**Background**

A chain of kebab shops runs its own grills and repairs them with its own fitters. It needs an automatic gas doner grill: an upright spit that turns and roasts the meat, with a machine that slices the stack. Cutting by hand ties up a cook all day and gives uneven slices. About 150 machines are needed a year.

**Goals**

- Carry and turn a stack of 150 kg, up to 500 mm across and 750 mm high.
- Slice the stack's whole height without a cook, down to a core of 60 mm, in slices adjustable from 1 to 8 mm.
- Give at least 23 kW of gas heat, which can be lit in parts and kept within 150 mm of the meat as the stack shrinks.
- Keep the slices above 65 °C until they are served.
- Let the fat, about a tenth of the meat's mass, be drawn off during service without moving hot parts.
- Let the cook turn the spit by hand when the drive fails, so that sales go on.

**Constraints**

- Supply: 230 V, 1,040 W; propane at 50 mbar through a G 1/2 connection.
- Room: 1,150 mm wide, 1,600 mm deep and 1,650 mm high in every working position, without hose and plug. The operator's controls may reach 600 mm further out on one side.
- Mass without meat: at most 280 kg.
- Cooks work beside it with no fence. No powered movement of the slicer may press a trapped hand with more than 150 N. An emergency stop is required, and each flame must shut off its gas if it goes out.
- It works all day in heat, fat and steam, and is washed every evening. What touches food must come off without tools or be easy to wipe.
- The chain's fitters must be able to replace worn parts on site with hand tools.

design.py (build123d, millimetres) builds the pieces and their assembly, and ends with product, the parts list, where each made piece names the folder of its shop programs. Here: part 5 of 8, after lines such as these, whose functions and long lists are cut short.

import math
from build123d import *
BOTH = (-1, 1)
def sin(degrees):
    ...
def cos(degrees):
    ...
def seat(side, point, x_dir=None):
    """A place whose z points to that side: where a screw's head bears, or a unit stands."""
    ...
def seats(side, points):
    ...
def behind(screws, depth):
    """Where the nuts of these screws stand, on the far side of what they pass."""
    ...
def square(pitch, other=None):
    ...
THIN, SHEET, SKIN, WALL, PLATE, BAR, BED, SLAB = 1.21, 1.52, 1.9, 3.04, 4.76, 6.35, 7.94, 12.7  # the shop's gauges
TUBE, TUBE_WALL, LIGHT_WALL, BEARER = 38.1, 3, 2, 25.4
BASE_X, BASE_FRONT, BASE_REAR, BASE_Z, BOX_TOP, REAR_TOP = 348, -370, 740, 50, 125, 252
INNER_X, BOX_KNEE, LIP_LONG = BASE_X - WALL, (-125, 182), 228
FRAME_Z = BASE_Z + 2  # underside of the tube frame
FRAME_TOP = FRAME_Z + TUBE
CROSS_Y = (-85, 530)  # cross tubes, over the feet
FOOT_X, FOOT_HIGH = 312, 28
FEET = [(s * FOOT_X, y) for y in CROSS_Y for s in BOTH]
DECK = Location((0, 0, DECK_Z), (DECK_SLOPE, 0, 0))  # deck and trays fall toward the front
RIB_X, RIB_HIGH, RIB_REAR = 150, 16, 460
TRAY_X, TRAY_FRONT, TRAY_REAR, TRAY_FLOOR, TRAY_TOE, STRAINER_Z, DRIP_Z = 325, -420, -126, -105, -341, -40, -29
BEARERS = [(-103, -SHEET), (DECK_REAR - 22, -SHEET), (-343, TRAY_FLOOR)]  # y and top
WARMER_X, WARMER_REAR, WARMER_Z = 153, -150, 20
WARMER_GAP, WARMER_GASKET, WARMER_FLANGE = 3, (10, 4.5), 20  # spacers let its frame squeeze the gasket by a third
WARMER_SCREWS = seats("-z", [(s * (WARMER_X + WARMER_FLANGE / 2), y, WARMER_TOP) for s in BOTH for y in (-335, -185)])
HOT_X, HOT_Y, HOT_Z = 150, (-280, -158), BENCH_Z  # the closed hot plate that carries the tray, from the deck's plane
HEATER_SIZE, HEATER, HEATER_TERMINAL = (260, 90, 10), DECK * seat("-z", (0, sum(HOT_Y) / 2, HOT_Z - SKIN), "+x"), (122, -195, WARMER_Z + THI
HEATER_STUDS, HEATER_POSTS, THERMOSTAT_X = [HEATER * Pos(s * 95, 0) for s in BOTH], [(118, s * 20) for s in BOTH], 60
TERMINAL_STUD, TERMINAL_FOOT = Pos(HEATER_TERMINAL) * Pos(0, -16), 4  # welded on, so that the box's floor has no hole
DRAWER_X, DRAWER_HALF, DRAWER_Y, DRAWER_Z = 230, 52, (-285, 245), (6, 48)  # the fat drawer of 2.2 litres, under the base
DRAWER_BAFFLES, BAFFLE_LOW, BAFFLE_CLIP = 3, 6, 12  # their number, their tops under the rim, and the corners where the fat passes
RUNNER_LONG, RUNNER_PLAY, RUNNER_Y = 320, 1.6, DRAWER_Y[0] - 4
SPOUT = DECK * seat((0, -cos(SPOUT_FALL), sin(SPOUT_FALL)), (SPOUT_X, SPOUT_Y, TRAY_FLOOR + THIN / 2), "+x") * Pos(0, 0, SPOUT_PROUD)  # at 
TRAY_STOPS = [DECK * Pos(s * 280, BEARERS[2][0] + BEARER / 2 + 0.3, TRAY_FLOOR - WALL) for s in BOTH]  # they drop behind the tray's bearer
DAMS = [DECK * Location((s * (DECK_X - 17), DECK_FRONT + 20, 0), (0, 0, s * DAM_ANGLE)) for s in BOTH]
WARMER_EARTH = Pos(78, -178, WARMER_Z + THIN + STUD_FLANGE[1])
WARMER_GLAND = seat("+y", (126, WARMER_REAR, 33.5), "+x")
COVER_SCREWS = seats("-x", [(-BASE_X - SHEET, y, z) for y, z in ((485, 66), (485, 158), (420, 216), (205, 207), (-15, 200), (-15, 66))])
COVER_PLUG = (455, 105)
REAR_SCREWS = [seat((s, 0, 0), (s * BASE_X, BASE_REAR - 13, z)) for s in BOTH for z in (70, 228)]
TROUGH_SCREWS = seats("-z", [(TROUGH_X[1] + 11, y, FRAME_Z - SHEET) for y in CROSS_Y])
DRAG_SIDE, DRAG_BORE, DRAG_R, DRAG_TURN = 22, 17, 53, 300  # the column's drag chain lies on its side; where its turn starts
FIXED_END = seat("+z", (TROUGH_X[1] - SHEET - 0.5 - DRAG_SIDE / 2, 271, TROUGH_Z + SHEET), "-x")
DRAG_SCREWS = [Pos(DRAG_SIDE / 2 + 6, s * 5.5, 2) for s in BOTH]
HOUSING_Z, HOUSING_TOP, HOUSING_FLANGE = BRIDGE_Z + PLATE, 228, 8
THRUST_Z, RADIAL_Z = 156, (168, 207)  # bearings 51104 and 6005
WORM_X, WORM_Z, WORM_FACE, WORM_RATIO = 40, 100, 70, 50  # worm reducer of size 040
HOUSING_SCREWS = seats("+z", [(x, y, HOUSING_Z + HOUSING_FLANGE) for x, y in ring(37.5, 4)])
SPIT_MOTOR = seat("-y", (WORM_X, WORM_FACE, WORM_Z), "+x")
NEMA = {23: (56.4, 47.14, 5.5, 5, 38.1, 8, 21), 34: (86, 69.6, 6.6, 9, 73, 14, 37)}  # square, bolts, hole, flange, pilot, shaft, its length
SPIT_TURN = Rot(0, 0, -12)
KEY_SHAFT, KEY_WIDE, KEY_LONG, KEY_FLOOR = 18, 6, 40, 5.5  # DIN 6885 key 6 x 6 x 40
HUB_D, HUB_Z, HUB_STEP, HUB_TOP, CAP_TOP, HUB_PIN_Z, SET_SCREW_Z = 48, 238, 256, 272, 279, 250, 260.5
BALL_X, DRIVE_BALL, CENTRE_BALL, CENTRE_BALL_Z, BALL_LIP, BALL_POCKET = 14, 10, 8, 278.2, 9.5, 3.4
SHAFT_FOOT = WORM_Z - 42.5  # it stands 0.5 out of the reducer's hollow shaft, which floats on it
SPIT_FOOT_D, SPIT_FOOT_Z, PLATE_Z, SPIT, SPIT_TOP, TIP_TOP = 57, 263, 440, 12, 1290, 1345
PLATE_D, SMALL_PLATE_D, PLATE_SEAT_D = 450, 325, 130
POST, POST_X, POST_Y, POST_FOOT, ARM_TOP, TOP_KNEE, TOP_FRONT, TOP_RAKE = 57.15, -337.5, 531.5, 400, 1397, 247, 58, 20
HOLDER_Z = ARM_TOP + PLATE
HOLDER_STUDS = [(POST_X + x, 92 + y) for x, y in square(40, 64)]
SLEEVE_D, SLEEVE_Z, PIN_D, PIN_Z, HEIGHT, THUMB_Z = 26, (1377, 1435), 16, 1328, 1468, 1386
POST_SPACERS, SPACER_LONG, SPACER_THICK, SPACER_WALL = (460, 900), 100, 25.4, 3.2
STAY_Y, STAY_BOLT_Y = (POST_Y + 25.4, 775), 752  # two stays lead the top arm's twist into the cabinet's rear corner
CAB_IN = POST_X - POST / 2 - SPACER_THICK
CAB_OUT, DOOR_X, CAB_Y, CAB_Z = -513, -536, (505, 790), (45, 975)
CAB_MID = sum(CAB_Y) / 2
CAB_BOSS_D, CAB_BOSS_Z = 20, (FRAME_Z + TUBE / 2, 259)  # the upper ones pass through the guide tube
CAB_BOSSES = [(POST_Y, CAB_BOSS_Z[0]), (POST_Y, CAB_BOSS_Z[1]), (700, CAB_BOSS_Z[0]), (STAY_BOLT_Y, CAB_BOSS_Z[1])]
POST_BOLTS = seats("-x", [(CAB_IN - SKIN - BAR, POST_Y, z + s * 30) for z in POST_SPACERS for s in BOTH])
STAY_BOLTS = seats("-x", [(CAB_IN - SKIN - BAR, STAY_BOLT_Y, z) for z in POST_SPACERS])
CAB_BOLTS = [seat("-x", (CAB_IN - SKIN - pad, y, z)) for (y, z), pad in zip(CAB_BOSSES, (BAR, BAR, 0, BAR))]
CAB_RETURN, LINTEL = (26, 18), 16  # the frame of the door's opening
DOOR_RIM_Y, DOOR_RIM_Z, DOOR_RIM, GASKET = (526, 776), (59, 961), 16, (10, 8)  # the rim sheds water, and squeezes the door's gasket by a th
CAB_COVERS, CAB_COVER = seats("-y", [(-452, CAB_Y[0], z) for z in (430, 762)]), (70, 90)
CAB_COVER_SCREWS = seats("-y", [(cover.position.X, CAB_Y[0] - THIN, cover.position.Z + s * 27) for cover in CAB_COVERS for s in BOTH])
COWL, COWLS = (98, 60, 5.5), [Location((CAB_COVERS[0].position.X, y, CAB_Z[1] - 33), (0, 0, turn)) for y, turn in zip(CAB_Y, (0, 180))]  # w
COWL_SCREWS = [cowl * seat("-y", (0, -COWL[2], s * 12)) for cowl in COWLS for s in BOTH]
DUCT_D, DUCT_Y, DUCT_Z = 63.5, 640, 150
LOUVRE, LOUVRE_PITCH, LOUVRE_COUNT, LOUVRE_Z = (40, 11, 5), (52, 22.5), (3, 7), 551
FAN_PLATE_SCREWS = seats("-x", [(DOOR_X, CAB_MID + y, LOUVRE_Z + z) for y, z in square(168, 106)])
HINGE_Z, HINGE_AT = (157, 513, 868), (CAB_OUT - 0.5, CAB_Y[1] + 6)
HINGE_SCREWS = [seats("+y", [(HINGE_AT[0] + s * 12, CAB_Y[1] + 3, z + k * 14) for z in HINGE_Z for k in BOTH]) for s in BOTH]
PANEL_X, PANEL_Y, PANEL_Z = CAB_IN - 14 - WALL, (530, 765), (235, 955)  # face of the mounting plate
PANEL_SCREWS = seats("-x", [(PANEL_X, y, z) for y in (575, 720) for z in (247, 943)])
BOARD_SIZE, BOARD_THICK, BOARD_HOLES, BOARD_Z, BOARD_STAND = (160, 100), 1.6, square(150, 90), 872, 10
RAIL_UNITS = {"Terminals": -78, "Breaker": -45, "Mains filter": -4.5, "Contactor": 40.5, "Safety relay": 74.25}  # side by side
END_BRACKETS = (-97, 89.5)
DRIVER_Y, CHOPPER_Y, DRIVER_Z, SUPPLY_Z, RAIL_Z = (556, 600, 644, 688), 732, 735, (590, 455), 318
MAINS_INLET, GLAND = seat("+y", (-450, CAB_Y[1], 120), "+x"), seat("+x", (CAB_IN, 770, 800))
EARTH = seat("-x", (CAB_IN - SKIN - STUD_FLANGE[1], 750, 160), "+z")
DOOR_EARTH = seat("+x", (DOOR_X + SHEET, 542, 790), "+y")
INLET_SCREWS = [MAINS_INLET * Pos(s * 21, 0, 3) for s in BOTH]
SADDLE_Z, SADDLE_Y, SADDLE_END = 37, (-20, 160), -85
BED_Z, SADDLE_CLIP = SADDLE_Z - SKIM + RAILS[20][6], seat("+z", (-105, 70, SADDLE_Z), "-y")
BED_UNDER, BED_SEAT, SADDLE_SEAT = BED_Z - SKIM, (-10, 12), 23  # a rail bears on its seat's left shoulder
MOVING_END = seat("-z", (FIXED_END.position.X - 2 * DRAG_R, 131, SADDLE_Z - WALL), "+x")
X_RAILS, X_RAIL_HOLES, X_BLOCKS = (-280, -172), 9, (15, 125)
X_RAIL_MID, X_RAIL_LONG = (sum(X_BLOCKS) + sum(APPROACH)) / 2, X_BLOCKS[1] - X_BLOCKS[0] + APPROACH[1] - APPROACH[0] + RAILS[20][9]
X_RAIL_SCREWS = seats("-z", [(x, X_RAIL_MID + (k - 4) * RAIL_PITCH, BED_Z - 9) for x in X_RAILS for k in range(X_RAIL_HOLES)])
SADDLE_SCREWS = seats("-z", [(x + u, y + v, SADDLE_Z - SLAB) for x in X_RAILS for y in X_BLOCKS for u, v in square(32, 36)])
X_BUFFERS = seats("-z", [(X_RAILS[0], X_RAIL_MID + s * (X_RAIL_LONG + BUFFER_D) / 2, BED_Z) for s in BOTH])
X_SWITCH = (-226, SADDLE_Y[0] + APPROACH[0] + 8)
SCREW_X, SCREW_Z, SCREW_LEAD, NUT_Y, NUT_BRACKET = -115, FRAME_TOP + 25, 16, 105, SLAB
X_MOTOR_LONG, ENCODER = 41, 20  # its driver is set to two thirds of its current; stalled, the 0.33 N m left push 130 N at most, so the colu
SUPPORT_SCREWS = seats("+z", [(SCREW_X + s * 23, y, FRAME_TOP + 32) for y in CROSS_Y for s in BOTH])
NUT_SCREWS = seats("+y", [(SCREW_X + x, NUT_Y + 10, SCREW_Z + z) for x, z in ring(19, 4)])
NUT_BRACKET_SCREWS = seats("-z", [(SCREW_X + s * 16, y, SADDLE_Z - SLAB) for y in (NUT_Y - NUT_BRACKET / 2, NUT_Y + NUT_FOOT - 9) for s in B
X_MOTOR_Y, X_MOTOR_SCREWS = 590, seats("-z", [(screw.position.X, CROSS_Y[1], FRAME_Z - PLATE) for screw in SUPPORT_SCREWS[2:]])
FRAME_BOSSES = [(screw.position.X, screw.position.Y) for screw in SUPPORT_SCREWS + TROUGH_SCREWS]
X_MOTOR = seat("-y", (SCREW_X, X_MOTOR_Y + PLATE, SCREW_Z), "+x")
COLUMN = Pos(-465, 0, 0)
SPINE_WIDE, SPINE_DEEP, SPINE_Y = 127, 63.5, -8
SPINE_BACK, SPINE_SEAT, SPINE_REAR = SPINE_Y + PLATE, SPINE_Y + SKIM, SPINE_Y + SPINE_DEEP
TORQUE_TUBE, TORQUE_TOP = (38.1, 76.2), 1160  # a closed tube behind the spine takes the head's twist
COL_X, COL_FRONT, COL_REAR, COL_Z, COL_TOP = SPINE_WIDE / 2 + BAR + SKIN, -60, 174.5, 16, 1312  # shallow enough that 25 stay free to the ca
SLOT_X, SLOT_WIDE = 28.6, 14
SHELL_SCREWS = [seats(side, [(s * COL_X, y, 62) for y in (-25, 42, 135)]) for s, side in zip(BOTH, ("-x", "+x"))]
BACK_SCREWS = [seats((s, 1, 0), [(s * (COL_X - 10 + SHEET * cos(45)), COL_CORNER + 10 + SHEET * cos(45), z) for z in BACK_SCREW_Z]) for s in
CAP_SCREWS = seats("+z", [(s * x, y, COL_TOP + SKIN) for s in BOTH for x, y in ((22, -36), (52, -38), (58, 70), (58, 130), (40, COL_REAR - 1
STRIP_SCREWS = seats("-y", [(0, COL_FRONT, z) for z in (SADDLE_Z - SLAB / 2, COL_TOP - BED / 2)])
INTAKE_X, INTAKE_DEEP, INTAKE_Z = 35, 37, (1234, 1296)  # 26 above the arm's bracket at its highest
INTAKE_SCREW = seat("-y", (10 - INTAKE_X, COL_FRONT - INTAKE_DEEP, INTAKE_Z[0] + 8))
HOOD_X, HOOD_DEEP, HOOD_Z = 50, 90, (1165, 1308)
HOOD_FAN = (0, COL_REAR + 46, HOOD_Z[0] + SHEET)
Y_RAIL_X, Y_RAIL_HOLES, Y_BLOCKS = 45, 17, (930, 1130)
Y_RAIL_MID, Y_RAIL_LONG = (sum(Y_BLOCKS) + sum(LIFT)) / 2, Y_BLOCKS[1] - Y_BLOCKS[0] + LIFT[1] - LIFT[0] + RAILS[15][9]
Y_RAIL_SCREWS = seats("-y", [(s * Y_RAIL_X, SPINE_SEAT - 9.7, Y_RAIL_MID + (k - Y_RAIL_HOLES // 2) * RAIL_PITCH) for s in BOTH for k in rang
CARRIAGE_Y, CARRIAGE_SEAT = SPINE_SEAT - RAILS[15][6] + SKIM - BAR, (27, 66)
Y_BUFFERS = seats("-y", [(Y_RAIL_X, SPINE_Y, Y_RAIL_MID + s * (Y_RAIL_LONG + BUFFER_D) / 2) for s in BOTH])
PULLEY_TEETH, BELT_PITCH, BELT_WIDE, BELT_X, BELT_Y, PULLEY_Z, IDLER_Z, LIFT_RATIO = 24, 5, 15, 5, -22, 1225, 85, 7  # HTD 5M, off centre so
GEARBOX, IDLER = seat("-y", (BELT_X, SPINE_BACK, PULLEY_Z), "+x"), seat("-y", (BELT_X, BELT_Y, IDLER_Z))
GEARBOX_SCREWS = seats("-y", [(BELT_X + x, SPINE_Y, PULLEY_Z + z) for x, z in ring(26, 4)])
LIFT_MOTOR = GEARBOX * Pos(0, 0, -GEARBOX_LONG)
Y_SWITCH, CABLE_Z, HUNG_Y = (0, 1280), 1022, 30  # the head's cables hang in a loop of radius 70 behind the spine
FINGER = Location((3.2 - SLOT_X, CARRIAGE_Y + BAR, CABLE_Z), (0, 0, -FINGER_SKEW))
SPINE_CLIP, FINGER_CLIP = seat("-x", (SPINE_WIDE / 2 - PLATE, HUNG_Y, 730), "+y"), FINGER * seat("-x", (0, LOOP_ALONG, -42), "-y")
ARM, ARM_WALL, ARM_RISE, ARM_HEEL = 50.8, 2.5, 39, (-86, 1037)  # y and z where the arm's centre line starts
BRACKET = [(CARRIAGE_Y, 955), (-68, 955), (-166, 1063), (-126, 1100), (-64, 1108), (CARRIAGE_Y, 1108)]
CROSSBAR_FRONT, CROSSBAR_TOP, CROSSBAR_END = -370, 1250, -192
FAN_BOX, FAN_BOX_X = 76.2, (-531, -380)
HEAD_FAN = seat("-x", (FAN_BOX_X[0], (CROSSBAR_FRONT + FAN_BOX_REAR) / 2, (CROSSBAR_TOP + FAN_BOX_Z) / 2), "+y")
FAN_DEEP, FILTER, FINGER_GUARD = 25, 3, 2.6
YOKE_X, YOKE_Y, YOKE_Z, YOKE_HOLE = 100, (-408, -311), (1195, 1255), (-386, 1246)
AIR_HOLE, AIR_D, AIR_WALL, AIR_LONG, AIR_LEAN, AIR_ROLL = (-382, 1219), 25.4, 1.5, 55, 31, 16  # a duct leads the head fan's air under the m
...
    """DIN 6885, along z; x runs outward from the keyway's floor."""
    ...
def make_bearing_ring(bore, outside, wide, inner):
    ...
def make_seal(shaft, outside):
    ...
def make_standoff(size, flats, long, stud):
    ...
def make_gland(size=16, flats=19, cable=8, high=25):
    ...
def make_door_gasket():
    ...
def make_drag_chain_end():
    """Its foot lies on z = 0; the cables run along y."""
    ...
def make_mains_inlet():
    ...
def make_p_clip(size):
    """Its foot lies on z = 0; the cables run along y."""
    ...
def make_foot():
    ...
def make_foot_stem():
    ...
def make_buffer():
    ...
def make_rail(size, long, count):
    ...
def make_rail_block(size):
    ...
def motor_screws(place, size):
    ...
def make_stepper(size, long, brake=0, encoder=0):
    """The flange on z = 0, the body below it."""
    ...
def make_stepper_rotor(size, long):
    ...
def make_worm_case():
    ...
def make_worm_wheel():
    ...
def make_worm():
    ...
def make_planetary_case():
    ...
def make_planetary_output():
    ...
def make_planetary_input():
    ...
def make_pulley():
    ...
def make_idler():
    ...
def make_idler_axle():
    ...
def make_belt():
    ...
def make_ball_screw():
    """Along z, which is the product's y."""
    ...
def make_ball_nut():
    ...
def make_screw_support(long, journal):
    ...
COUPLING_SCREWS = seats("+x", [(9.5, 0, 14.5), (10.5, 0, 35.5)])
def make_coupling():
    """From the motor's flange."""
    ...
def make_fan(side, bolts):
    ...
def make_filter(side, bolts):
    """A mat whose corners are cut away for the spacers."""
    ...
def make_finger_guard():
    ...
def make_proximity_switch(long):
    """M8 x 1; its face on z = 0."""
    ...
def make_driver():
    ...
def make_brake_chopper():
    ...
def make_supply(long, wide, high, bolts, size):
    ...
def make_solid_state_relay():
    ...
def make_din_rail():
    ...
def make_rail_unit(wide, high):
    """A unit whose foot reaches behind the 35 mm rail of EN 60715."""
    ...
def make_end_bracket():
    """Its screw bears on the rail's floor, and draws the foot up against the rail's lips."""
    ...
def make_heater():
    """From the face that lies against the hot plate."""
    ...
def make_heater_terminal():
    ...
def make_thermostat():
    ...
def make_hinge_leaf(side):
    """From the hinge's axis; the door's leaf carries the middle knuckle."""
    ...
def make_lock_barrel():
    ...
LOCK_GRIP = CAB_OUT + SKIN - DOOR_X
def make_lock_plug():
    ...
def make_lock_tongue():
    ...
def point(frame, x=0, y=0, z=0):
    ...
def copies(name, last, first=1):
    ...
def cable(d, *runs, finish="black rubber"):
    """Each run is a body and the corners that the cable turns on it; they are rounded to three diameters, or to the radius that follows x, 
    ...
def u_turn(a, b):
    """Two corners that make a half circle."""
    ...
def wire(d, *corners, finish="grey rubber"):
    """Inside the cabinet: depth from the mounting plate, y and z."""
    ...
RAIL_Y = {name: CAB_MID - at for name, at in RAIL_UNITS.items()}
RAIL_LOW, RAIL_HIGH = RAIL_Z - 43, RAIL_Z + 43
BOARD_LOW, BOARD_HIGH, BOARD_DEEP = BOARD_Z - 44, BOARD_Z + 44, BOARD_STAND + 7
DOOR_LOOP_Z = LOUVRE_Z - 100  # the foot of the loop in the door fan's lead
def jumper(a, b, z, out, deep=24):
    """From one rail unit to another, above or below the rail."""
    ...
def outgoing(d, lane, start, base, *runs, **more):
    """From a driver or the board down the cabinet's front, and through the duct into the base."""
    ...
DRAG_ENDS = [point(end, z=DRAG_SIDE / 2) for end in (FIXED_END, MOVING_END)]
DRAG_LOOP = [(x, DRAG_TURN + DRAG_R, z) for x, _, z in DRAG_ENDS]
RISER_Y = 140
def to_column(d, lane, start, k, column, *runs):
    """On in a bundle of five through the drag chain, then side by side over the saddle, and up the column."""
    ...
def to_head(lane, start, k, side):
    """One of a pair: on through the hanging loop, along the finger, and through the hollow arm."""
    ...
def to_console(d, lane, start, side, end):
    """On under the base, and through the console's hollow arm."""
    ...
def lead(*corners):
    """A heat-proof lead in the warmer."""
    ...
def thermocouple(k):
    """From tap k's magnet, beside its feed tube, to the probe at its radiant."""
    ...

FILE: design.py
def cables():
    x, bar, switch = COLUMN.position.X, (CROSSBAR_FRONT + ARM / 2, CROSSBAR_TOP - ARM / 2), CARRIAGE_Y + BAR + 51
    inlet, lug, (jx, jy, jz) = MAINS_INLET.position - Vector(0, 24, 0), point(EARTH, 20, 0, 2.4), point(JUNCTION)
    (tx, ty, tz), (gx, _, gz), (bx, _, bz) = HEATER_TERMINAL, point(WARMER_GLAND), point(BURNER_GLAND)
    plugs, encoders = [[(76, y + 7, DRIVER_Z + z) for y in DRIVER_Y] for z in (-26, 14)]
    posts = [[point(HEATER, *post, HEATER_SIZE[2] + out) for out in (12, 36)] for post in HEATER_POSTS]
    tabs = [[point(HEATER, THERMOSTAT_X, s * 4, HEATER_SIZE[2] + out) for out in (12, 36)] for s in BOTH]
    (fixed, fixed_y, low), (moving, moving_y, high) = DRAG_ENDS
    motor_y, encoder_y = [point(X_MOTOR, z=-X_MOTOR_LONG - out)[1] for out in (-12, ENCODER / 2)]
    drag, safety, terminals = u_turn(*DRAG_LOOP), RAIL_Y["Safety relay"], CAB_MID - 106.5
    door_loop = u_turn((CAB_OUT + 14, 770, DOOR_LOOP_Z), (DOOR_X + 22, 748, DOOR_LOOP_Z))
    return [
        cable(7, ("frame", inlet, inlet - Vector(0, 40, 0), (PANEL_X - 24, RAIL_Y["Breaker"], 215), (PANEL_X - 24, RAIL_Y["Breaker"], RAIL_LOW)), finish="grey rubber"),
        cable(3, ("frame", inlet + Vector(8, 0, 6), inlet + Vector(8, -18, 6), (lug[0] - 24, lug[1] - 2, lug[2] + 25), (lug[0], lug[1], lug[2] + 25), lug), finish="green rubber"),
        cable(3, ("frame", lug, (lug[0], lug[1], lug[2] + 14), (PANEL_X - 12, RAIL_Y["Terminals"] + 8, 225), (PANEL_X - 12, RAIL_Y["Terminals"] + 8, RAIL_LOW)), finish="green rubber"),
        cable(3, ("frame", (PANEL_X - 30, RAIL_Y["Terminals"] + 8, RAIL_LOW), (PANEL_X - 30, RAIL_Y["Terminals"] + 8, 245), (CAB_OUT + 25, 762, 245), (CAB_OUT + 25, 762, 700)),
              ("door", (DOOR_X + 12, 745, 790), point(DOOR_EARTH, 55, 0, 2.4), point(DOOR_EARTH, 20, 0, 2.4)), finish="green rubber"),
        cable(2.5, ("frame", (tx - 4, ty + 9, tz + 6), (tx - 4, point(WARMER_EARTH)[1], tz + 4), point(WARMER_EARTH, 20, 0, 2.4)), finish="green silicone"),
        jumper(RAIL_Y["Breaker"] - 6, RAIL_Y["Mains filter"], RAIL_HIGH, 24),
        jumper(RAIL_Y["Mains filter"] - 8, RAIL_Y["Contactor"] + 8, RAIL_LOW, -24),
        jumper(RAIL_Y["Mains filter"] + 8, RAIL_Y["Terminals"] - 6, RAIL_LOW, -24, 40),
        jumper(RAIL_Y["Contactor"] + 4, RAIL_Y["Safety relay"], RAIL_HIGH, 20, 40),
        wire(6, (14, RAIL_Y["Contactor"], RAIL_HIGH), (14, RAIL_Y["Contactor"], 392), (40, 520, 400), (66, 520, 520), (66, terminals, SUPPLY_Z[0] - 20), (28, terminals, SUPPLY_Z[0] - 20)),
        wire(5, (40, RAIL_Y["Terminals"] - 8, RAIL_HIGH), (40, RAIL_Y["Terminals"] - 8, 395), (54, 600, 410), (54, 549, SUPPLY_Z[1] - 20), (18, 549, SUPPLY_Z[1] - 20)),
        wire(4, (14, RAIL_Y["Terminals"] + 8, RAIL_HIGH), (14, RAIL_Y["Terminals"] + 8, 395), (14, 740, SUPPLY_Z[1] - 30)),
        *[wire(4, (28, terminals, SUPPLY_Z[0] + 9 * k), (54, terminals, SUPPLY_Z[0] + 9 * k), (54, y + 7, 640 + 4 * k), (deep, y + 7, 668), (deep, y + 7, DRIVER_Z - 44))
          for k, (y, deep) in enumerate(zip((*DRIVER_Y, CHOPPER_Y), (72, 72, 72, 72, 64)))],
        wire(4, (18, 549, SUPPLY_Z[1] + 20), (40, 549, SUPPLY_Z[1] + 20), (30, 516, 540), (BOARD_DEEP, 516, BOARD_Z - 25), (BOARD_DEEP, CAB_MID - 74, BOARD_Z - 25)),
        *[wire(4, (BOARD_DEEP, 596 + 34 * k, BOARD_LOW), (BOARD_DEEP, 596 + 34 * k, 806), (72, y + 7, 803), (72, y + 7, DRIVER_Z + 42)) for k, y in enumerate(DRIVER_Y)],
        wire(4, (BOARD_DEEP, CAB_MID + 74, BOARD_Z - 25), (BOARD_DEEP, 779, BOARD_Z - 25), (14, 779, 520), (14, 740, 510), (14, 740, SUPPLY_Z[1] + 30)),
        wire(4, (BOARD_DEEP, CAB_MID - 74, BOARD_Z), (BOARD_DEEP, 511, BOARD_Z), (10, 511, 245), (14, RAIL_Y["Safety relay"] - 5, 245), (14, RAIL_Y["Safety relay"] - 5, RAIL_LOW)),
        cable(3, ("frame", (PANEL_X - BOARD_DEEP, CAB_MID + 74, BOARD_Z), (PANEL_X - BOARD_DEEP, 778, BOARD_Z), (CAB_OUT + 40, 778, 740), (*door_loop[0][:2], 680)),
              ("door", *door_loop, (*door_loop[1][:2], LOUVRE_Z), (DOOR_X + 22, CAB_MID + 60, LOUVRE_Z))),  # the fan's lead hangs in a loop beside the hinges, and lets the door swing right open
        wire(3, (BOARD_DEEP, 671, BOARD_LOW), (BOARD_DEEP, 671, 812), (86, 671, 812), (86, 671, 740), (88, *plugs[2][1:]), plugs[2]),  # the lift brake's cores join its motor's cable at the plug
        wire(3, (BOARD_DEEP, 709, BOARD_LOW), (BOARD_DEEP, 709, 812), (90, DRIVER_Y[3] + 7, 808), (90, DRIVER_Y[3] + 7, DRIVER_Z + 30), (76, DRIVER_Y[3] + 7, DRIVER_Z + 30)),  # Hall sensors
        wire(3, (BOARD_DEEP, 688, BOARD_LOW), (BOARD_DEEP, 688, 816), (94, 688, 816), (94, safety, 800), (94, safety, 400), (76, safety - 7, RAIL_Z + 34), (48, safety - 7, RAIL_Z + 34)),  # cover switch
        wire(3, *[(deep, y + 7, DRIVER_Z + 36) for deep, y in ((76, DRIVER_Y[2]), (88, DRIVER_Y[2]), (88, DRIVER_Y[1]), (76, DRIVER_Y[1]))]),  # the alarms, in series; they go on to the board in the approach driver's signal cable
        outgoing(7, (-9, 0), plugs[0], [(-200, 620, 172), (WORM_X + 35, 560, 172), (WORM_X + 35, 250, WORM_Z), (WORM_X + 35, WORM_FACE + 80, WORM_Z)]),
        outgoing(6, (0, -18), plugs[1], [(-200, motor_y, SCREW_Z), (SCREW_X - NEMA[23][0] / 2, motor_y, SCREW_Z)]),
        outgoing(4, (-7, -9), encoders[1], [(-260, 636, 139), (-200, encoder_y, SCREW_Z), (SCREW_X - 22, encoder_y, SCREW_Z)]),
        outgoing(4, (-14, -14), (BOARD_DEEP + 5, 600, BOARD_HIGH), [(-290, 520, 120), (X_SWITCH[0], 60, 112), (*X_SWITCH, 112), (*X_SWITCH, SADDLE_Z + 51)]),
        cable(DRAG_BORE, ("frame", (fixed, fixed_y + DRAG_SIDE / 2, low), drag[0]), ("column", drag[1], (moving, moving_y + DRAG_SIDE / 2, high)), finish="black plastic"),
        to_column(6, (-15, 13), plugs[2], 0, [(18, RISER_Y, 1100), (10, 125, 1160), (10, 125, PULLEY_Z - NEMA[23][0] / 2)]),
        to_column(4, (-21, -2), encoders[2], 1, [(26, RISER_Y, 1150), (BELT_X + 27, 150, PULLEY_Z - 32), *[(BELT_X + r * cos(45), 191, PULLEY_Z - r * sin(45)) for r in (38, 22)]]),
        to_head((8, 15), plugs[3], 2, -1),
        to_column(4, (-4, 19), (BOARD_DEEP + 5, 625, BOARD_HIGH), 3, [(42, RISER_Y, 1150), (46, 72, Y_SWITCH[1]), (0, 50, Y_SWITCH[1]), (0, switch, Y_SWITCH[1])]),
        to_head((2, 6), (BOARD_DEEP + 5, 704, BOARD_LOW), 4, 1),
        cable(3, ("column", (x, switch, Y_SWITCH[1]), (x - 10, 45, Y_SWITCH[1] - 6), (x - 38, 70, 1265), (x - 38, 150, 1185), (x - 20, 165, 1180), (x - 20, HOOD_FAN[1] - 30, 1180))),
        cable(3, ("lift", (jx - 18, jy - 4, jz + 12), (jx - 30, jy + 6, jz + 22), (jx - 48, bar[0] - 11, bar[1] + 6), (x + 20, bar[0] - 11, bar[1] + 6), point(HEAD_FAN, -20, 0, -SHEET - FILTER - FAN_DEEP))),
        cable(3, ("lift", (jx - 8, jy + 11, jz + 6), (jx - 8, jy + 24, jz + 6), (jx - 26, jy + 30, jz + 10), (jx - 28, FOLLOWER_Y, FOLLOWER_Z), (SENSOR_X - 26, FOLLOWER_Y, FOLLOWER_Z))),
        cable(5, ("lift", (jx + 18, jy - 6, jz + 10), (jx + 34, *AIR_HOLE), point(AIR_DUCT)), ("knife slide", point(MOTOR_LEADS, z=16), point(MOTOR_LEADS, z=-7))),
        cable(3, ("lift", (jx + 18, jy + 2, jz + 12), *[(u, *YOKE_HOLE) for u in (jx + 30, -84)]), ("knife slide", *[point(HEAD * COVER_SWITCH, z=z) for z in (-38, -18)])),
        outgoing(6, (18, 4), (23, 740, SUPPLY_Z[1] - 22), [(160, 680, 175), (200, 560, 120), (gx, 200, 100), (gx, 0, gz), (gx, WARMER_REAR - 16, gz), (tx + 3, ty + 9, tz + 10)], finish="grey silicone"),
        lead((tx + 4, ty - 4, tz + 14), (tx + 4, ty - 4, tz + 30), *posts[0][::-1]),
        lead((tx - 9, ty - 4, tz + 14), (tx - 9, ty - 4, tz + 30), *tabs[0][::-1]),
        lead(*tabs[1], *posts[1][::-1]),
        to_console(4, (4, -4), (BOARD_DEEP + 5, 650, BOARD_HIGH), 1, [(6, -20, -CONSOLE_DEEP + 7), (6, -20, -46)]),
        to_console(4, (14, -12), (48, RAIL_Y["Safety relay"], RAIL_Z + 34), -1, [(-6, CONSOLE_LOW + 4, -40), (-4, STOP_Y + 9, -36)]),
        cable(8, ("frame", (PANEL_X - 34, RAIL_Y["Terminals"] - 2, RAIL_HIGH), (PANEL_X - 34, RAIL_Y["Terminals"] - 2, 385), (PANEL_X - 49, GLAND.position.Y, 480), point(GLAND, z=-66), point(GLAND, z=56)),
              ("burner", *u_turn((CAB_IN + 56, 785, 320), (bx, 785, 320)), (bx, 785, bz), (bx, SIDE_GLAND.position.Y, bz), point(SIDE_GLAND, z=43), point(SOCKET, z=-70), point(SOCKET, z=-30)),
              finish="red silicone"),  # H05SS-F 3 G 1.5, for 180 C; a festoon, with 200 to spare at the slide's end
        cable(3, ("burner", point(SOCKET, 10, -8, -30), point(SOCKET, 10, -8, -52), point(BURNER_EARTH, 42, 0, 4), point(BURNER_EARTH, 20, 0, 2.4)), finish="green silicone"),
        *[thermocouple(k) for k in range(10)],
    ]


if __name__ == "__main__":
    EARTHS = [WARMER_EARTH, EARTH, BURNER_EARTH, DOOR_EARTH]
    CLINCH_NUTS = [
        *behind(REAR_SCREWS, WALL + SKIN),
        *behind(COVER_SCREWS, SHEET + WALL),
        *behind(WARMER_SCREWS, SKIN + WARMER_GAP + SKIN),
        *on(COLUMN, behind([INTAKE_SCREW], THIN)),
        *behind(DRIVER_SCREWS + RELAY_SCREWS, 3 + WALL), *behind(DIN_SCREWS, 1 + WALL),
        *behind(HINGE_SCREWS[1], 3 + SKIN),
        *on(COLUMN, behind(BACK_SCREWS[0], SHEET + SKIN)),
        *on(COLUMN, behind(BACK_SCREWS[1], SHEET + SKIN)),
        *on(HEAD, behind(BLADE_COVER_SCREWS, THIN + 0.3 + WALL) + behind(BLADE_COVER_PEGS, WALL)),
        *behind(BURNER_BACK_SCREWS[0], THIN + SKIN), *behind(SIDE_SCREWS, SKIN),
        *behind(BURNER_BACK_SCREWS[1], THIN + SKIN),
        *on(CONSOLE, behind(CONSOLE_SCREWS, WALL + SKIN)),
        *behind(CAB_COVER_SCREWS, THIN + SKIN),
        *behind(COWL_SCREWS, COWL[2] + SKIN),
        *behind([LID_PORT], SKIN),
    ]
    FAN_SPACERS = [
        *[DOOR_FAN * Pos(x, y) for x, y in square(105)],
        *[COLUMN * Pos(HOOD_FAN) * seat("-z", (x, y, -SHEET)) for x, y in square(50)],
        *[HEAD_FAN * Pos(x, y, -SHEET - FILTER) for x, y in square(50)],
        *behind(WARMER_SCREWS, SKIN),  # the same spacer limits the squeeze of the warmer's gasket
    ]
    SMALL_NUTS = [
        *behind(HINGE_SCREWS[0], 3 + SHEET),
        *[COLUMN * Pos(HOOD_FAN) * Pos(x, y, FAN_DEEP) for x, y in square(50)],
        *[stud * Pos(0, 0, SKIN + 1.5) for stud in RADIANT_STUDS],
        *behind(WING_PIVOTS[:2], WALL), *behind(WING_PIVOTS[2:] + WING_STOPS, SKIN),
        *behind(on(FIXED_END, DRAG_SCREWS), 2 + SHEET),
    ]
    SWITCH_NUTS = [
        seat("-z", (*X_SWITCH, BED_UNDER)), seat("+z", (*X_SWITCH, BED_UNDER + BED)),
        *[COLUMN * seat(side, (Y_SWITCH[0], y, Y_SWITCH[1])) for side, y in (("-y", SPINE_Y), ("+y", SPINE_BACK))],
        *on(HEAD, [COVER_SWITCH * Pos(0, 0, WALL), *behind([COVER_SWITCH], 0)]),
    ]
    SCREW_SEATS = {  # button screws of one size serve in several places
        (3, 5): {
            "lid": LID_SCREWS,
            "board": [post * Pos(0, 0, BOARD_STAND + 1.6) for post in BOARD_POSTS],
        },
        (3, 6): {
            "logic supply": LOGIC_SUPPLY_SCREWS,
            "junction": [JUNCTION * Pos(0, 0, 3)],
        },
        (3, 8): {
            "inlet": INLET_SCREWS,
            "socket": SOCKET_SCREWS,
        },
        (4, 5): {
            "side": SIDE_SCREWS,
            "moving end": on(MOVING_END, DRAG_SCREWS),
            "lid port": [LID_PORT],
        },
        (4, 6): {
            "back": on(COLUMN, BACK_SCREWS[0] + BACK_SCREWS[1]),
            "intake": [COLUMN * INTAKE_SCREW],
            "cabinet cover": CAB_COVER_SCREWS,
            "drive supply": DRIVE_SUPPLY_SCREWS,
            "DIN rail": DIN_SCREWS,
            "fan plate": FAN_PLATE_SCREWS,
            "burner back": BURNER_BACK_SCREWS[0] + BURNER_BACK_SCREWS[1],
        },
        (4, 8): {
            "cover": COVER_SCREWS,
            "rear": REAR_SCREWS,
            "fixed end": on(FIXED_END, DRAG_SCREWS),
            "strip": on(COLUMN, STRIP_SCREWS),
            "column cap": on(COLUMN, CAP_SCREWS),
            "driver": DRIVER_SCREWS,
            "relay": RELAY_SCREWS,
            "fixed leaf": HINGE_SCREWS[1],
            "console": on(CONSOLE, CONSOLE_SCREWS),
        },
        (4, 10): {
            "guard": on(HEAD, GUARD_SCREWS),
            "door leaf": HINGE_SCREWS[0],
            "warmer": WARMER_SCREWS,
            "cowl": COWL_SCREWS,
        },
        (4, 35): {
            "door fan": [DOOR_FAN * Pos(x, y, FILTER + FAN_DEEP + FINGER_GUARD) for x, y in square(105)],
            "hood fan": [COLUMN * Pos(HOOD_FAN) * seat("-z", (x, y, -2 * SHEET - FILTER)) for x, y in square(50)],
            "head fan": [HEAD_FAN * Pos(x, y) for x, y in square(50)],
        },
        (5, 8): {
            "clip": [clip_screw(SADDLE_CLIP, 17), COLUMN * clip_screw(SPINE_CLIP, 13), COLUMN * clip_screw(FINGER_CLIP, 13)],
            "shell": on(COLUMN, SHELL_SCREWS[0] + SHELL_SCREWS[1]),
            "manifold": MANIFOLD_SCREWS,
        },
        (5, 12): {
            "gearbox": on(COLUMN, GEARBOX_SCREWS),
            "guide": on(HEAD, GUIDE_SCREWS),
            "shelf": SHELF_SCREWS,
            "mounting plate": PANEL_SCREWS,
        },
        (6, 10): {
            "trough": TROUGH_SCREWS,
            "door earth": behind([DOOR_EARTH], SHEET),
            "stay": [seat("-z", (*STAY_AT, SWIVEL_PLATE_Z - WALL))],
        },

        (6, 12): {
            "shaft": [seat("-z", (0, 0, SHAFT_FOOT - 1.6))],
            "handle": HANDLE_SCREWS,
        },
        (8, 12): {
            "rear cabinet": CAB_BOLTS[2:3],
            "swivel": [seat("-z", (*SWIVEL_AT, SWIVEL_PLATE_Z - WALL))],
        },
        (8, 20): {
            "doubler": POST_BOLTS + CAB_BOLTS[:2],
            "corner": STAY_BOLTS + CAB_BOLTS[3:],
            "rod": [seat(side, (s * GUIDE_X, y, GUIDE_Z)) for s, front, rear in zip(BOTH, GUIDE_FRONT, GUIDE_REAR) for side, y in (("-y", front - PLATE), ("+y", rear + PLATE))],
        },
    }
    SCREWS = {}  # the copies in each place
    for (size, length), uses in SCREW_SEATS.items():
        done = 0
        for use, places in uses.items():
            SCREWS[use] = copies(f"Screw M{size}x{length}", done + len(places), done + 1)
            done += len(places)

    def screw_seats(size, length):
        return [place for places in SCREW_SEATS[size, length].values() for place in places]

    assembly = Compound(children=[
        *placed(make_cross_tube(), CROSS_TUBES),  # Cross tube
        *placed(make_frame_boss(), [Pos(x, y, FRAME_Z) for x, y in FRAME_BOSSES]),  # Frame boss
        LONG_TUBES[0] * make_left_long_tube(),  # Left long tube-1
        LONG_TUBES[1] * make_right_long_tube(),  # Right long tube-1
        Pos(*SWIVEL_AT, SWIVEL_PLATE_Z) * make_tapped_post(SWIVEL_D - 0.04, FRAME_TOP - SWIVEL_PLATE_Z),  # Swivel post-1
        Pos(*STAY_AT, SWIVEL_PLATE_Z) * make_tapped_post(STAY_D, FRAME_Z + 5 - SWIVEL_PLATE_Z, 6),  # Swivel stay-1
        Location() * make_quadrant(),  # Quadrant-1
        *placed(make_foot_plate(), [Pos(x, y, FRAME_Z) for x, y in FEET]),  # Foot plate
        Location() * make_right_side(),  # Right side-1
        Location() * make_left_side(),  # Left side-1
        *placed(make_side_lip(), SIDE_LIPS),  # Side lip
        Location() * make_front_panel(),  # Front panel-1
        Location() * make_hot_plate(),  # Hot plate-1
        *placed(make_hot_plate_end(), [Pos(x, 0, 0) for x in (-HOT_X - SKIN, HOT_X)]),  # Hot plate end
        *placed(make_pin(5, 16), [*HEATER_STUDS, TERMINAL_STUD]),  # Heater stud
        Pos(0, CROSS_Y[0] - TUBE / 2, 0) * make_bulkhead(),  # Bulkhead-1
        *placed(make_bearer(), [DECK * Pos(-INNER_X, y, top - BEARER / 2) for y, top in BEARERS]),  # Bearer
        Location() * make_bed(),  # Bed-1
        Location() * make_bridge(),  # Bridge-1
        seat("+x", (CAB_IN - 6, DUCT_Y, DUCT_Z)) * make_duct(),  # Duct-1
        Location((-GUIDE_X, GUIDE_FRONT[0], GUIDE_TUBE_Z + TUBE / 2), (0, 0, 90)) * make_guide_tube(0),  # Left guide tube-1
        Location((GUIDE_X, GUIDE_FRONT[1], GUIDE_TUBE_Z + TUBE / 2), (0, 0, 90)) * make_guide_tube(1),  # Right guide tube-1
        *placed(make_guide_ear(), [Pos(s * GUIDE_X, y, 0) for s, front, rear in zip(BOTH, GUIDE_FRONT, GUIDE_REAR) for y in (front - PLATE, rear)]),  # Guide ear
        *placed(make_tapped_post(CAB_BOSS_D - 0.1, -CAB_IN - BASE_X), seats("+x", [(CAB_IN, y, z) for y, z in CAB_BOSSES])),  # Cabinet boss
        Pos(0, SPROCKET_Y[0], CHAIN_Z) * make_sprocket_bracket(-1),  # Front sprocket bracket-1
        Pos(0, SPROCKET_Y[1], CHAIN_Z) * make_sprocket_bracket(1),  # Rear sprocket bracket-1
        Location() * make_chain_guard(),  # Chain guard-1
        *placed(make_foot(), [Pos(x, y, FOOT_HIGH) for x, y in FEET]),  # Foot
        *placed(make_foot_stem(), [Pos(x, y, FOOT_HIGH) for x, y in FEET]),  # Foot stem
        *placed(make_nut(12, 18, 6), seats("-z", [(x, y, FRAME_Z - SLAB) for x, y in FEET])),  # Foot nut
        Location() * make_rear_panel(),  # Rear panel-1
        *placed(make_clinch_nut(4), CLINCH_NUTS),  # Clinch nut M4
        Location() * make_service_cover(),  # Service cover-1
        seat("-x", (-BASE_X - SHEET, *COVER_PLUG)) * make_blanking_plug(),  # Blanking plug-1
        Location() * make_trough(),  # Trough-1
        *placed(make_drag_chain_end(), [FIXED_END, MOVING_END]),  # Drag chain end
        SADDLE_CLIP * make_p_clip(17),  # Large clip-1
        Location() * make_warmer_box(),  # Warmer box-1
        *placed(make_warmer_end(), [Pos(x, 0, 0) for x in (-WARMER_X, WARMER_X - THIN)]),  # Warmer end
        Location() * make_warmer_frame(),  # Warmer frame-1
        Location() * make_warmer_gasket(),  # Warmer gasket-1
        WARMER_GLAND * make_gland(12, 15, 6, 22),  # Warmer gland-1
        *placed(make_nut(12, 18, 6), behind([WARMER_GLAND], THIN)),  # Warmer gland nut
        HEATER * make_heater(),  # Heater-1
        *placed(make_nut(5), [*[stud * Pos(0, 0, HEATER_SIZE[2]) for stud in HEATER_STUDS], TERMINAL_STUD * Pos(0, 0, TERMINAL_FOOT)]),  # Heater nut
        HEATER * Pos(THERMOSTAT_X, 0, HEATER_SIZE[2]) * make_thermostat(),  # Thermostat-1
        Pos(HEATER_TERMINAL) * make_heater_terminal(),  # Heater terminal-1
        DECK * make_deck(),  # Deck-1
        *placed(make_deck_rib(), [DECK * Pos(s * RIB_X, 0, 0) for s in BOTH]),  # Deck rib
        DECK * make_deck_strip(),  # Deck strip-1
        *placed(make_deck_dam(), DAMS),  # Deck dam
        Location() * make_deck_collar(),  # Deck collar-1
        DECK * make_tray(),  # Tray-1
        SPOUT * make_spout(),  # Spout-1
        SPOUT * make_drain_plug(),  # Drain plug-1
        *placed(make_tray_stop(), TRAY_STOPS),  # Tray stop
        DECK * make_tray_end(1),  # Right tray end-1
        DECK * make_tray_end(-1),  # Left tray end-1
        DECK * make_front_flare(),  # Front flare-1
        DECK * make_side_flare(),  # Side flare-1
        *placed(make_strainer(), [DECK * Pos(s * TRAY_X / 2, 0, 0) for s in BOTH]),  # Strainer
        *placed(make_drawer_runner(), [Location((DRAWER_X, RUNNER_Y + RUNNER_LONG / 2, 0), (0, 0, turn)) for turn in (180, 0)]),  # Drawer runner
        Pos(DRAWER_X, 0, 0) * make_fat_drawer(),  # Fat drawer-1
        *placed(make_drawer_side(), [Pos(DRAWER_X + x, 0, 0) for x in (-DRAWER_HALF, DRAWER_HALF - THIN)]),  # Drawer side
        *placed(make_drawer_baffle(), [Pos(DRAWER_X, DRAWER_Y[0] + (k + 1) * (DRAWER_Y[1] - DRAWER_Y[0]) / (DRAWER_BAFFLES + 1), 0) for k in range(DRAWER_BAFFLES)]),  # Drawer baffle
        Location() * make_spit_housing(),  # Spit housing-1
        *placed(make_cap_screw(6, 25), HOUSING_SCREWS + NUT_BRACKET_SCREWS),  # Cap screw M6x25
        Pos(0, 0, THRUST_Z) * make_ring(21, 35, 5),  # Thrust seat-1
        Pos(0, 0, THRUST_Z + 5.05) * make_ring(20, 34.6, 4.95),  # Thrust ring-1
        *placed(make_bearing_ring(25, 47, 12, False), [Pos(0, 0, z) for z in RADIAL_Z]),  # Spit bearing outer ring
        *placed(make_bearing_ring(25, 47, 12, True), [Pos(0, 0, z) for z in RADIAL_Z]),  # Spit bearing inner ring
        Pos(0, 0, RADIAL_Z[0] + 12) * make_bearing_spacer(),  # Bearing spacer-1
        Pos(0, 0, HOUSING_TOP - 8.3) * make_seal(25, 47),  # Spit seal-1
        Location() * make_worm_case(),  # Worm case-1
        SPIT_TURN * make_worm_wheel(),  # Worm wheel-1
        SPIT_MOTOR * make_worm(),  # Worm-1
        SPIT_MOTOR * make_stepper(34, 80),  # Spit motor-1
        SPIT_MOTOR * make_stepper_rotor(34, 80),  # Spit rotor-1
        *placed(make_cap_screw(6, 18), motor_screws(SPIT_MOTOR, 34)),  # Spit motor screw
        SPIT_TURN * make_spit_shaft(),  # Spit shaft-1
        SPIT_TURN * Pos(KEY_FLOOR, 0, WORM_Z) * make_key(KEY_WIDE, KEY_LONG),  # Spit key-1
        seat("-z", (0, 0, SHAFT_FOOT)) * make_ring(6.4, 24, 1.6),  # Shaft washer-1
        SPIT_TURN * make_hub(),  # Hub-1
        SPIT_TURN * seat("+y", (0, -20, HUB_PIN_Z)) * make_ring(3, 5, 40),  # Hub pin-1
        SPIT_TURN * make_hub_cap(),  # Hub cap-1
        *placed(make_set_screw(4, 8), [SPIT_TURN * seat((0, s, 0), (0, s * 23.95, SET_SCREW_Z)) for s in BOTH]),  # Cap set screw
        *placed(make_ball(DRIVE_BALL), [SPIT_TURN * Pos(s * BALL_X, 0, HUB_TOP + DRIVE_BALL / 2) for s in BOTH]),  # Drive ball
        Pos(0, 0, CENTRE_BALL_Z) * make_ball(CENTRE_BALL),  # Centre ball-1
        SPIT_TURN * make_spit_foot(),  # Spit foot-1
        Location() * make_plate_seat(),  # Plate seat-1
        SPIT_TURN * make_spit_bar(),  # Spit bar-1
        SPIT_TURN * make_spit_tip(),  # Spit tip-1
        SPIT_TURN * Pos(0, 0, PLATE_Z) * make_meat_plate(PLATE_D),  # Large meat plate-1
        SPIT_TURN * Location((0, 0, PLATE_Z + WALL), (0, 0, 180)) * make_meat_plate(SMALL_PLATE_D),  # Small meat plate-1
        SPIT_TURN * make_meat(),  # Meat-1
        TOP_ARM[0] * make_top_arm_member(0),  # Post-1
        TOP_ARM[1] * make_top_arm_member(1),  # Top slope-1
        TOP_ARM[2] * make_top_arm_member(2),  # Top beam-1
        TOP_ARM[2] * Location((TOP_KNEE - TOP_FRONT, 0, 0), (0, TOP_RAKE, 0)) * make_top_arm_cap(),  # Top arm cap-1
        *placed(make_post_spacer(), [seat("-x", (CAB_IN + SPACER_THICK / 2, POST_Y, z - SPACER_LONG / 2), "+z") for z in POST_SPACERS]),  # Post spacer
        *placed(make_post_stay(), [seat("-x", (CAB_IN + SPACER_THICK / 2, STAY_Y[0], z), "+y") for z in POST_SPACERS]),  # Post stay
        Location() * make_holder_pad(),  # Holder pad-1
        *placed(make_pin(8, 16), [Pos(x, y, HOLDER_Z) for x, y in HOLDER_STUDS]),  # Holder stud
        Location() * make_holder_plate(),  # Holder plate-1
        Location() * make_holder_sleeve(),  # Holder sleeve-1
        *placed(make_ring(8.4, 16, 1.6), [Pos(x, y, HOLDER_Z + BAR) for x, y in HOLDER_STUDS]),  # Holder washer
        *placed(make_dome_nut(), [Pos(x, y, HOLDER_Z + BAR + 1.6) for x, y in HOLDER_STUDS]),  # Dome nut
        Location() * make_holder_pin(),  # Holder pin-1
        seat("+x", (PIN_D / 2 - 0.05 + 16, 0, THUMB_Z), (0, 1, 1)) * make_thumb_screw(),  # Thumb screw-1
        *placed(make_nut(8), behind(POST_BOLTS + STAY_BOLTS, BAR + SKIN + SPACER_WALL)),  # Post nut
        Location() * make_cabinet_wall(),  # Cabinet wall-1
        Location() * make_cabinet_roof(),  # Cabinet roof-1
        Location() * make_cabinet_floor(),  # Cabinet floor-1
        Location() * make_doubler(),  # Doubler-1
        *placed(make_corner_pad(), [Pos(0, 0, z) for z in (CAB_BOSS_Z[1], *POST_SPACERS)]),  # Corner pad
        *placed(make_lintel(), [Pos(0, 0, z) for z in (CAB_Z[0] + SKIN, CAB_Z[1] - SKIN - LINTEL)]),  # Lintel
        *placed(make_long_rim(), [Pos(0, y, 0) for y in DOOR_RIM_Y]),  # Long rim
        *placed(make_short_rim(), [Pos(0, 0, z) for z in DOOR_RIM_Z]),  # Short rim
        *placed(make_cabinet_cover(), [Pos(cover.position) for cover in CAB_COVERS]),  # Cabinet cover
        *placed(make_cowl(), COWLS),  # Cowl
        Location() * make_baffle(),  # Baffle-1
        *placed(make_ring(5, 7.1, 14), [screw * Pos(0, 0, -WALL - 14) for screw in PANEL_SCREWS]),  # Plate standoff
        Location() * make_mounting_plate(),  # Mounting plate-1
        BOARD * make_main_board(),  # Main board-1
        *placed(make_standoff(3, 5.5, BOARD_STAND, 5), BOARD_POSTS),  # Board post
        *placed(make_driver(), DRIVERS[:3]),  # Stepper driver
        DRIVERS[3] * make_driver(),  # Knife driver-1
        DRIVERS[4] * make_brake_chopper(),  # Brake chopper-1
        DRIVE_SUPPLY * make_supply(230, 127, 40, (150, 50), 4),  # Drive supply-1
        LOGIC_SUPPLY * make_supply(129, 97, 30, (105, 77), 3),  # Logic supply-1
        WARMER_RELAY * make_solid_state_relay(),  # Warmer relay-1
        DIN_RAIL * make_din_rail(),  # DIN rail-1
        DIN_RAIL * Pos(RAIL_UNITS["Terminals"], 0, 0) * make_rail_unit(30, 52),  # Terminals-1
        DIN_RAIL * Pos(RAIL_UNITS["Breaker"], 0, 0) * make_rail_unit(36, 70),  # Breaker-1
        DIN_RAIL * Pos(RAIL_UNITS["Mains filter"], 0, 0) * make_rail_unit(45, 60),  # Mains filter-1
        DIN_RAIL * Pos(RAIL_UNITS["Contactor"], 0, 0) * make_rail_unit(45, 78),  # Contactor-1
        DIN_RAIL * Pos(RAIL_UNITS["Safety relay"], 0, 0) * make_rail_unit(22.5, 95),  # Safety relay-1
        *placed(make_end_bracket(), [DIN_RAIL * Pos(x, 0, 0) for x in END_BRACKETS]),  # End bracket
        *placed(make_cap_screw(3, 20), [DIN_RAIL * Pos(x, 0, 21) for x in END_BRACKETS]),  # End bracket screw
        MAINS_INLET * make_mains_inlet(),  # Mains inlet-1
        *placed(make_clinch_nut(3), [*behind(INLET_SCREWS, 3 + SKIN), *behind(SOCKET_SCREWS, 4 + SKIN)]),  # Clinch nut M3
        *placed(make_gland(), [GLAND, BURNER_GLAND, SIDE_GLAND]),  # Gland
        *placed(make_nut(16, 24, 8), behind([GLAND], SKIN) + behind([BURNER_GLAND], THIN) + behind([SIDE_GLAND], SKIN)),  # Gland nut
        *placed(make_hinge_leaf(1), [Pos(*HINGE_AT, z) for z in HINGE_Z]),  # Fixed leaf
        *placed(make_hinge_leaf(-1), [Pos(*HINGE_AT, z) for z in HINGE_Z]),  # Door leaf
        *placed(make_nut(4), SMALL_NUTS),  # Nut M4
        Location() * make_door(),  # Door-1
        Location() * make_door_gasket(),  # Door gasket-1
        Location() * make_fan_plate(),  # Fan plate-1
        DOOR_FAN * make_filter(120, 105),  # Door filter-1
        *placed(make_ring(4.3, 7, FILTER), FAN_SPACERS),  # Fan spacer
        DOOR_FAN * Pos(0, 0, FILTER) * make_fan(120, 105),  # Door fan-1
        DOOR_FAN * Pos(0, 0, FILTER + FAN_DEEP) * make_finger_guard(),  # Finger guard-1
        *placed(make_lock_barrel(), LOCKS),  # Lock barrel
        *placed(make_nut(19, 22, 4), behind(LOCKS, SHEET)),  # Lock nut
        *placed(make_lock_plug(), LOCKS),  # Lock plug
        *placed(make_lock_tongue(), LOCKS),  # Lock tongue
        *placed(make_button_screw(5, 6), behind(LOCKS, LOCK_GRIP + 2)),  # Tongue screw
        *placed(make_rail(20, X_RAIL_LONG, X_RAIL_HOLES), [seat("-z", (x, X_RAIL_MID, BED_Z), "+y") for x in X_RAILS]),  # Approach rail
        *placed(make_cap_screw(5, 16), X_RAIL_SCREWS),  # Approach rail screw
        *placed(make_buffer(), X_BUFFERS + on(COLUMN, Y_BUFFERS)),  # Buffer
        *placed(make_proximity_switch(50), [seat("-z", (*X_SWITCH, SADDLE_Z + 1)), COLUMN * seat("-y", (Y_SWITCH[0], CARRIAGE_Y + BAR + 1, Y_SWITCH[1]))]),  # Home switch
        *placed(make_nut(8, 13, 4), SWITCH_NUTS),  # Switch nut
        Pos(SCREW_X, CROSS_Y[0], FRAME_TOP) * make_screw_support(20, 10),  # Floating support-1
        Pos(SCREW_X, CROSS_Y[1], FRAME_TOP) * make_screw_support(25, 12),  # Fixed support-1
        *placed(make_cap_screw(6, 40), SUPPORT_SCREWS),  # Support screw

        seat("+y", (SCREW_X, 0, SCREW_Z), "+x") * make_ball_screw(),  # Ball screw-1
        seat("+y", (SCREW_X, CROSS_Y[1] + 12.5, SCREW_Z)) * make_nut(12, 18, 6),  # Screw lock nut-1
        X_MOTOR * make_coupling(),  # Coupling-1
        *placed(make_set_screw(4, 6), on(X_MOTOR, COUPLING_SCREWS)),  # Coupling screw
        Location() * make_approach_motor_bracket(),  # Approach motor bracket-1
        *placed(make_cap_screw(6, 12), X_MOTOR_SCREWS),  # Motor bracket screw
        X_MOTOR * make_stepper(23, X_MOTOR_LONG, encoder=ENCODER),  # Approach motor-1
        X_MOTOR * make_stepper_rotor(23, X_MOTOR_LONG),  # Approach rotor-1
        *placed(make_cap_screw(5, 10), motor_screws(X_MOTOR, 23)),  # Approach motor screw
        Location() * make_saddle(),  # Saddle-1
        Location() * make_chain_lug(),  # Chain lug-1
        COLUMN * make_spine(),  # Spine-1
        COLUMN * seat("+y", ((TORQUE_TUBE[0] - SPINE_WIDE) / 2, SPINE_REAR + TORQUE_TUBE[1] / 2, SADDLE_Z), "+z") * make_torque_tube(),  # Torque tube-1
        COLUMN * make_spine_tie(),  # Spine tie-1
        *placed(make_cleat(), [COLUMN * Pos(x, 0, 0) for x in (-SPINE_WIDE - BAR, 0)]),  # Cleat
        COLUMN * make_column_head(),  # Column head-1
        *placed(make_rail_block(20), [seat("-z", (x, y, BED_Z), "+y") for x in X_RAILS for y in X_BLOCKS]),  # Approach block
        *placed(make_cap_screw(5, 18), SADDLE_SCREWS),  # Saddle screw
        Location() * make_nut_bracket(),  # Nut bracket-1
        Location() * make_nut_bracket_foot(),  # Nut bracket foot-1
        seat("+y", (SCREW_X, NUT_Y, SCREW_Z), "+x") * make_ball_nut(),  # Ball nut-1
        *placed(make_cap_screw(5, 20), NUT_SCREWS),  # Ball nut screw
        *placed(make_rail(15, Y_RAIL_LONG, Y_RAIL_HOLES), [COLUMN * seat("-y", (s * Y_RAIL_X, SPINE_SEAT, Y_RAIL_MID), "+z") for s in BOTH]),  # Lift rail
        *placed(make_cap_screw(4, 14), on(COLUMN, Y_RAIL_SCREWS)),  # Lift rail screw
        *placed(make_p_clip(13), [COLUMN * SPINE_CLIP, COLUMN * FINGER_CLIP]),  # Small clip
        COLUMN * GEARBOX * make_planetary_case(),  # Gearbox case-1
        COLUMN * GEARBOX * make_planetary_output(),  # Gearbox output-1
        COLUMN * LIFT_MOTOR * make_planetary_input(),  # Gearbox input-1
        COLUMN * LIFT_MOTOR * make_stepper(23, 76, brake=42, encoder=ENCODER),  # Lift motor-1
        COLUMN * LIFT_MOTOR * make_stepper_rotor(23, 76),  # Lift rotor-1
        *placed(make_cap_screw(5, 14), on(COLUMN, motor_screws(LIFT_MOTOR, 23))),  # Lift motor screw
        COLUMN * GEARBOX * make_pulley(),  # Pulley-1
        COLUMN * IDLER * make_idler(),  # Idler-1
        COLUMN * IDLER * make_idler_axle(),  # Idler axle-1
        COLUMN * seat("+y", (BELT_X, SPINE_BACK, IDLER_Z)) * make_ring(10.5, 30, 2.5),  # Idler washer-1
        COLUMN * seat("+y", (BELT_X, SPINE_BACK + 2.5, IDLER_Z)) * make_nut(10),  # Idler nut-1
        COLUMN * make_belt(),  # Belt-1
        COLUMN * make_column_shell(-1),  # Left shell-1
        COLUMN * make_column_shell(1),  # Right shell-1
        COLUMN * make_middle_strip(),  # Middle strip-1
        COLUMN * make_intake_roof(),  # Intake roof-1
        *placed(make_intake_cheek(), [COLUMN * Pos(x, 0, 0) for x in (-INTAKE_X, INTAKE_X - THIN)]),  # Intake cheek
        COLUMN * make_column_back(),  # Column back-1
        COLUMN * make_motor_hood(),  # Motor hood-1
        *placed(make_hood_cheek(), [COLUMN * Pos(x, 0, 0) for x in (-HOOD_X, HOOD_X - SHEET)]),  # Hood cheek
        *placed(make_slot_lip(), [COLUMN * Location((s * SLOT_X, 0, (SADDLE_Z + COL_TOP - BED) / 2), (0, turn, 0)) for s in BOTH for turn in (180, 0)]),  # Slot lip
        COLUMN * make_column_cap(),  # Column cap-1
        *placed(make_fan(60, 50), [COLUMN * Pos(HOOD_FAN), HEAD_FAN * Pos(0, 0, -SHEET - FILTER - FAN_DEEP)]),  # Fan
        *placed(make_filter(60, 50), [COLUMN * Pos(HOOD_FAN) * Pos(0, 0, -SHEET - FILTER), HEAD_FAN * Pos(0, 0, -SHEET - FILTER)]),  # Fan filter
        *placed(make_grille(), [COLUMN * Pos(HOOD_FAN) * Pos(0, 0, -2 * SHEET - FILTER), HEAD_FAN * Pos(0, 0, -SHEET)]),  # Grille
        COLUMN * make_lift_carriage(),  # Lift carriage-1
        COLUMN * FINGER * make_cable_finger(),  # Cable finger-1
        COLUMN * Pos(-ARM / 2 - BAR, 0, 0) * make_bracket_blade(True),  # Notched blade-1
        COLUMN * Pos(ARM / 2, 0, 0) * make_bracket_blade(),  # Bracket blade-1
        COLUMN * on_line(0, BRACKET[1], BRACKET[2], "-x") * make_bracket_web(),  # Bracket web-1
        COLUMN * on_line(0, BRACKET[4], BRACKET[3], "+x") * make_bracket_lid(),  # Bracket lid-1
        COLUMN * seat((0, sin(ARM_RISE), cos(ARM_RISE)), (0, *ARM_HEEL), (0, -cos(ARM_RISE), sin(ARM_RISE))) * make_arm(),  # Arm-1
        Pos(HEAD_FAN.position) * make_fan_box(),  # Fan box-1
        HEAD_FAN * Pos(0, 0, -SHEET - FILTER - FAN_DEEP) * make_fan_bulkhead(),  # Fan bulkhead-1
        Location() * make_fan_box_end(),  # Fan box end-1
        Pos(FAN_BOX_X[1], CROSSBAR_FRONT + ARM / 2, CROSSBAR_TOP - ARM / 2) * make_crossbar(),  # Crossbar-1
        Location() * make_crossbar_flange(),  # Crossbar flange-1
        Location() * make_sensor_box(),  # Sensor box-1
        Location() * make_sensor_plate(),  # Sensor plate-1
        Location() * make_yoke(),  # Yoke-1
        AIR_DUCT * make_air_duct(),  # Air duct-1
        HEAD * make_cradle(),  # Cradle-1
        HEAD * make_cradle_end(),  # Cradle end-1
        Location() * make_shield(),  # Shield-1
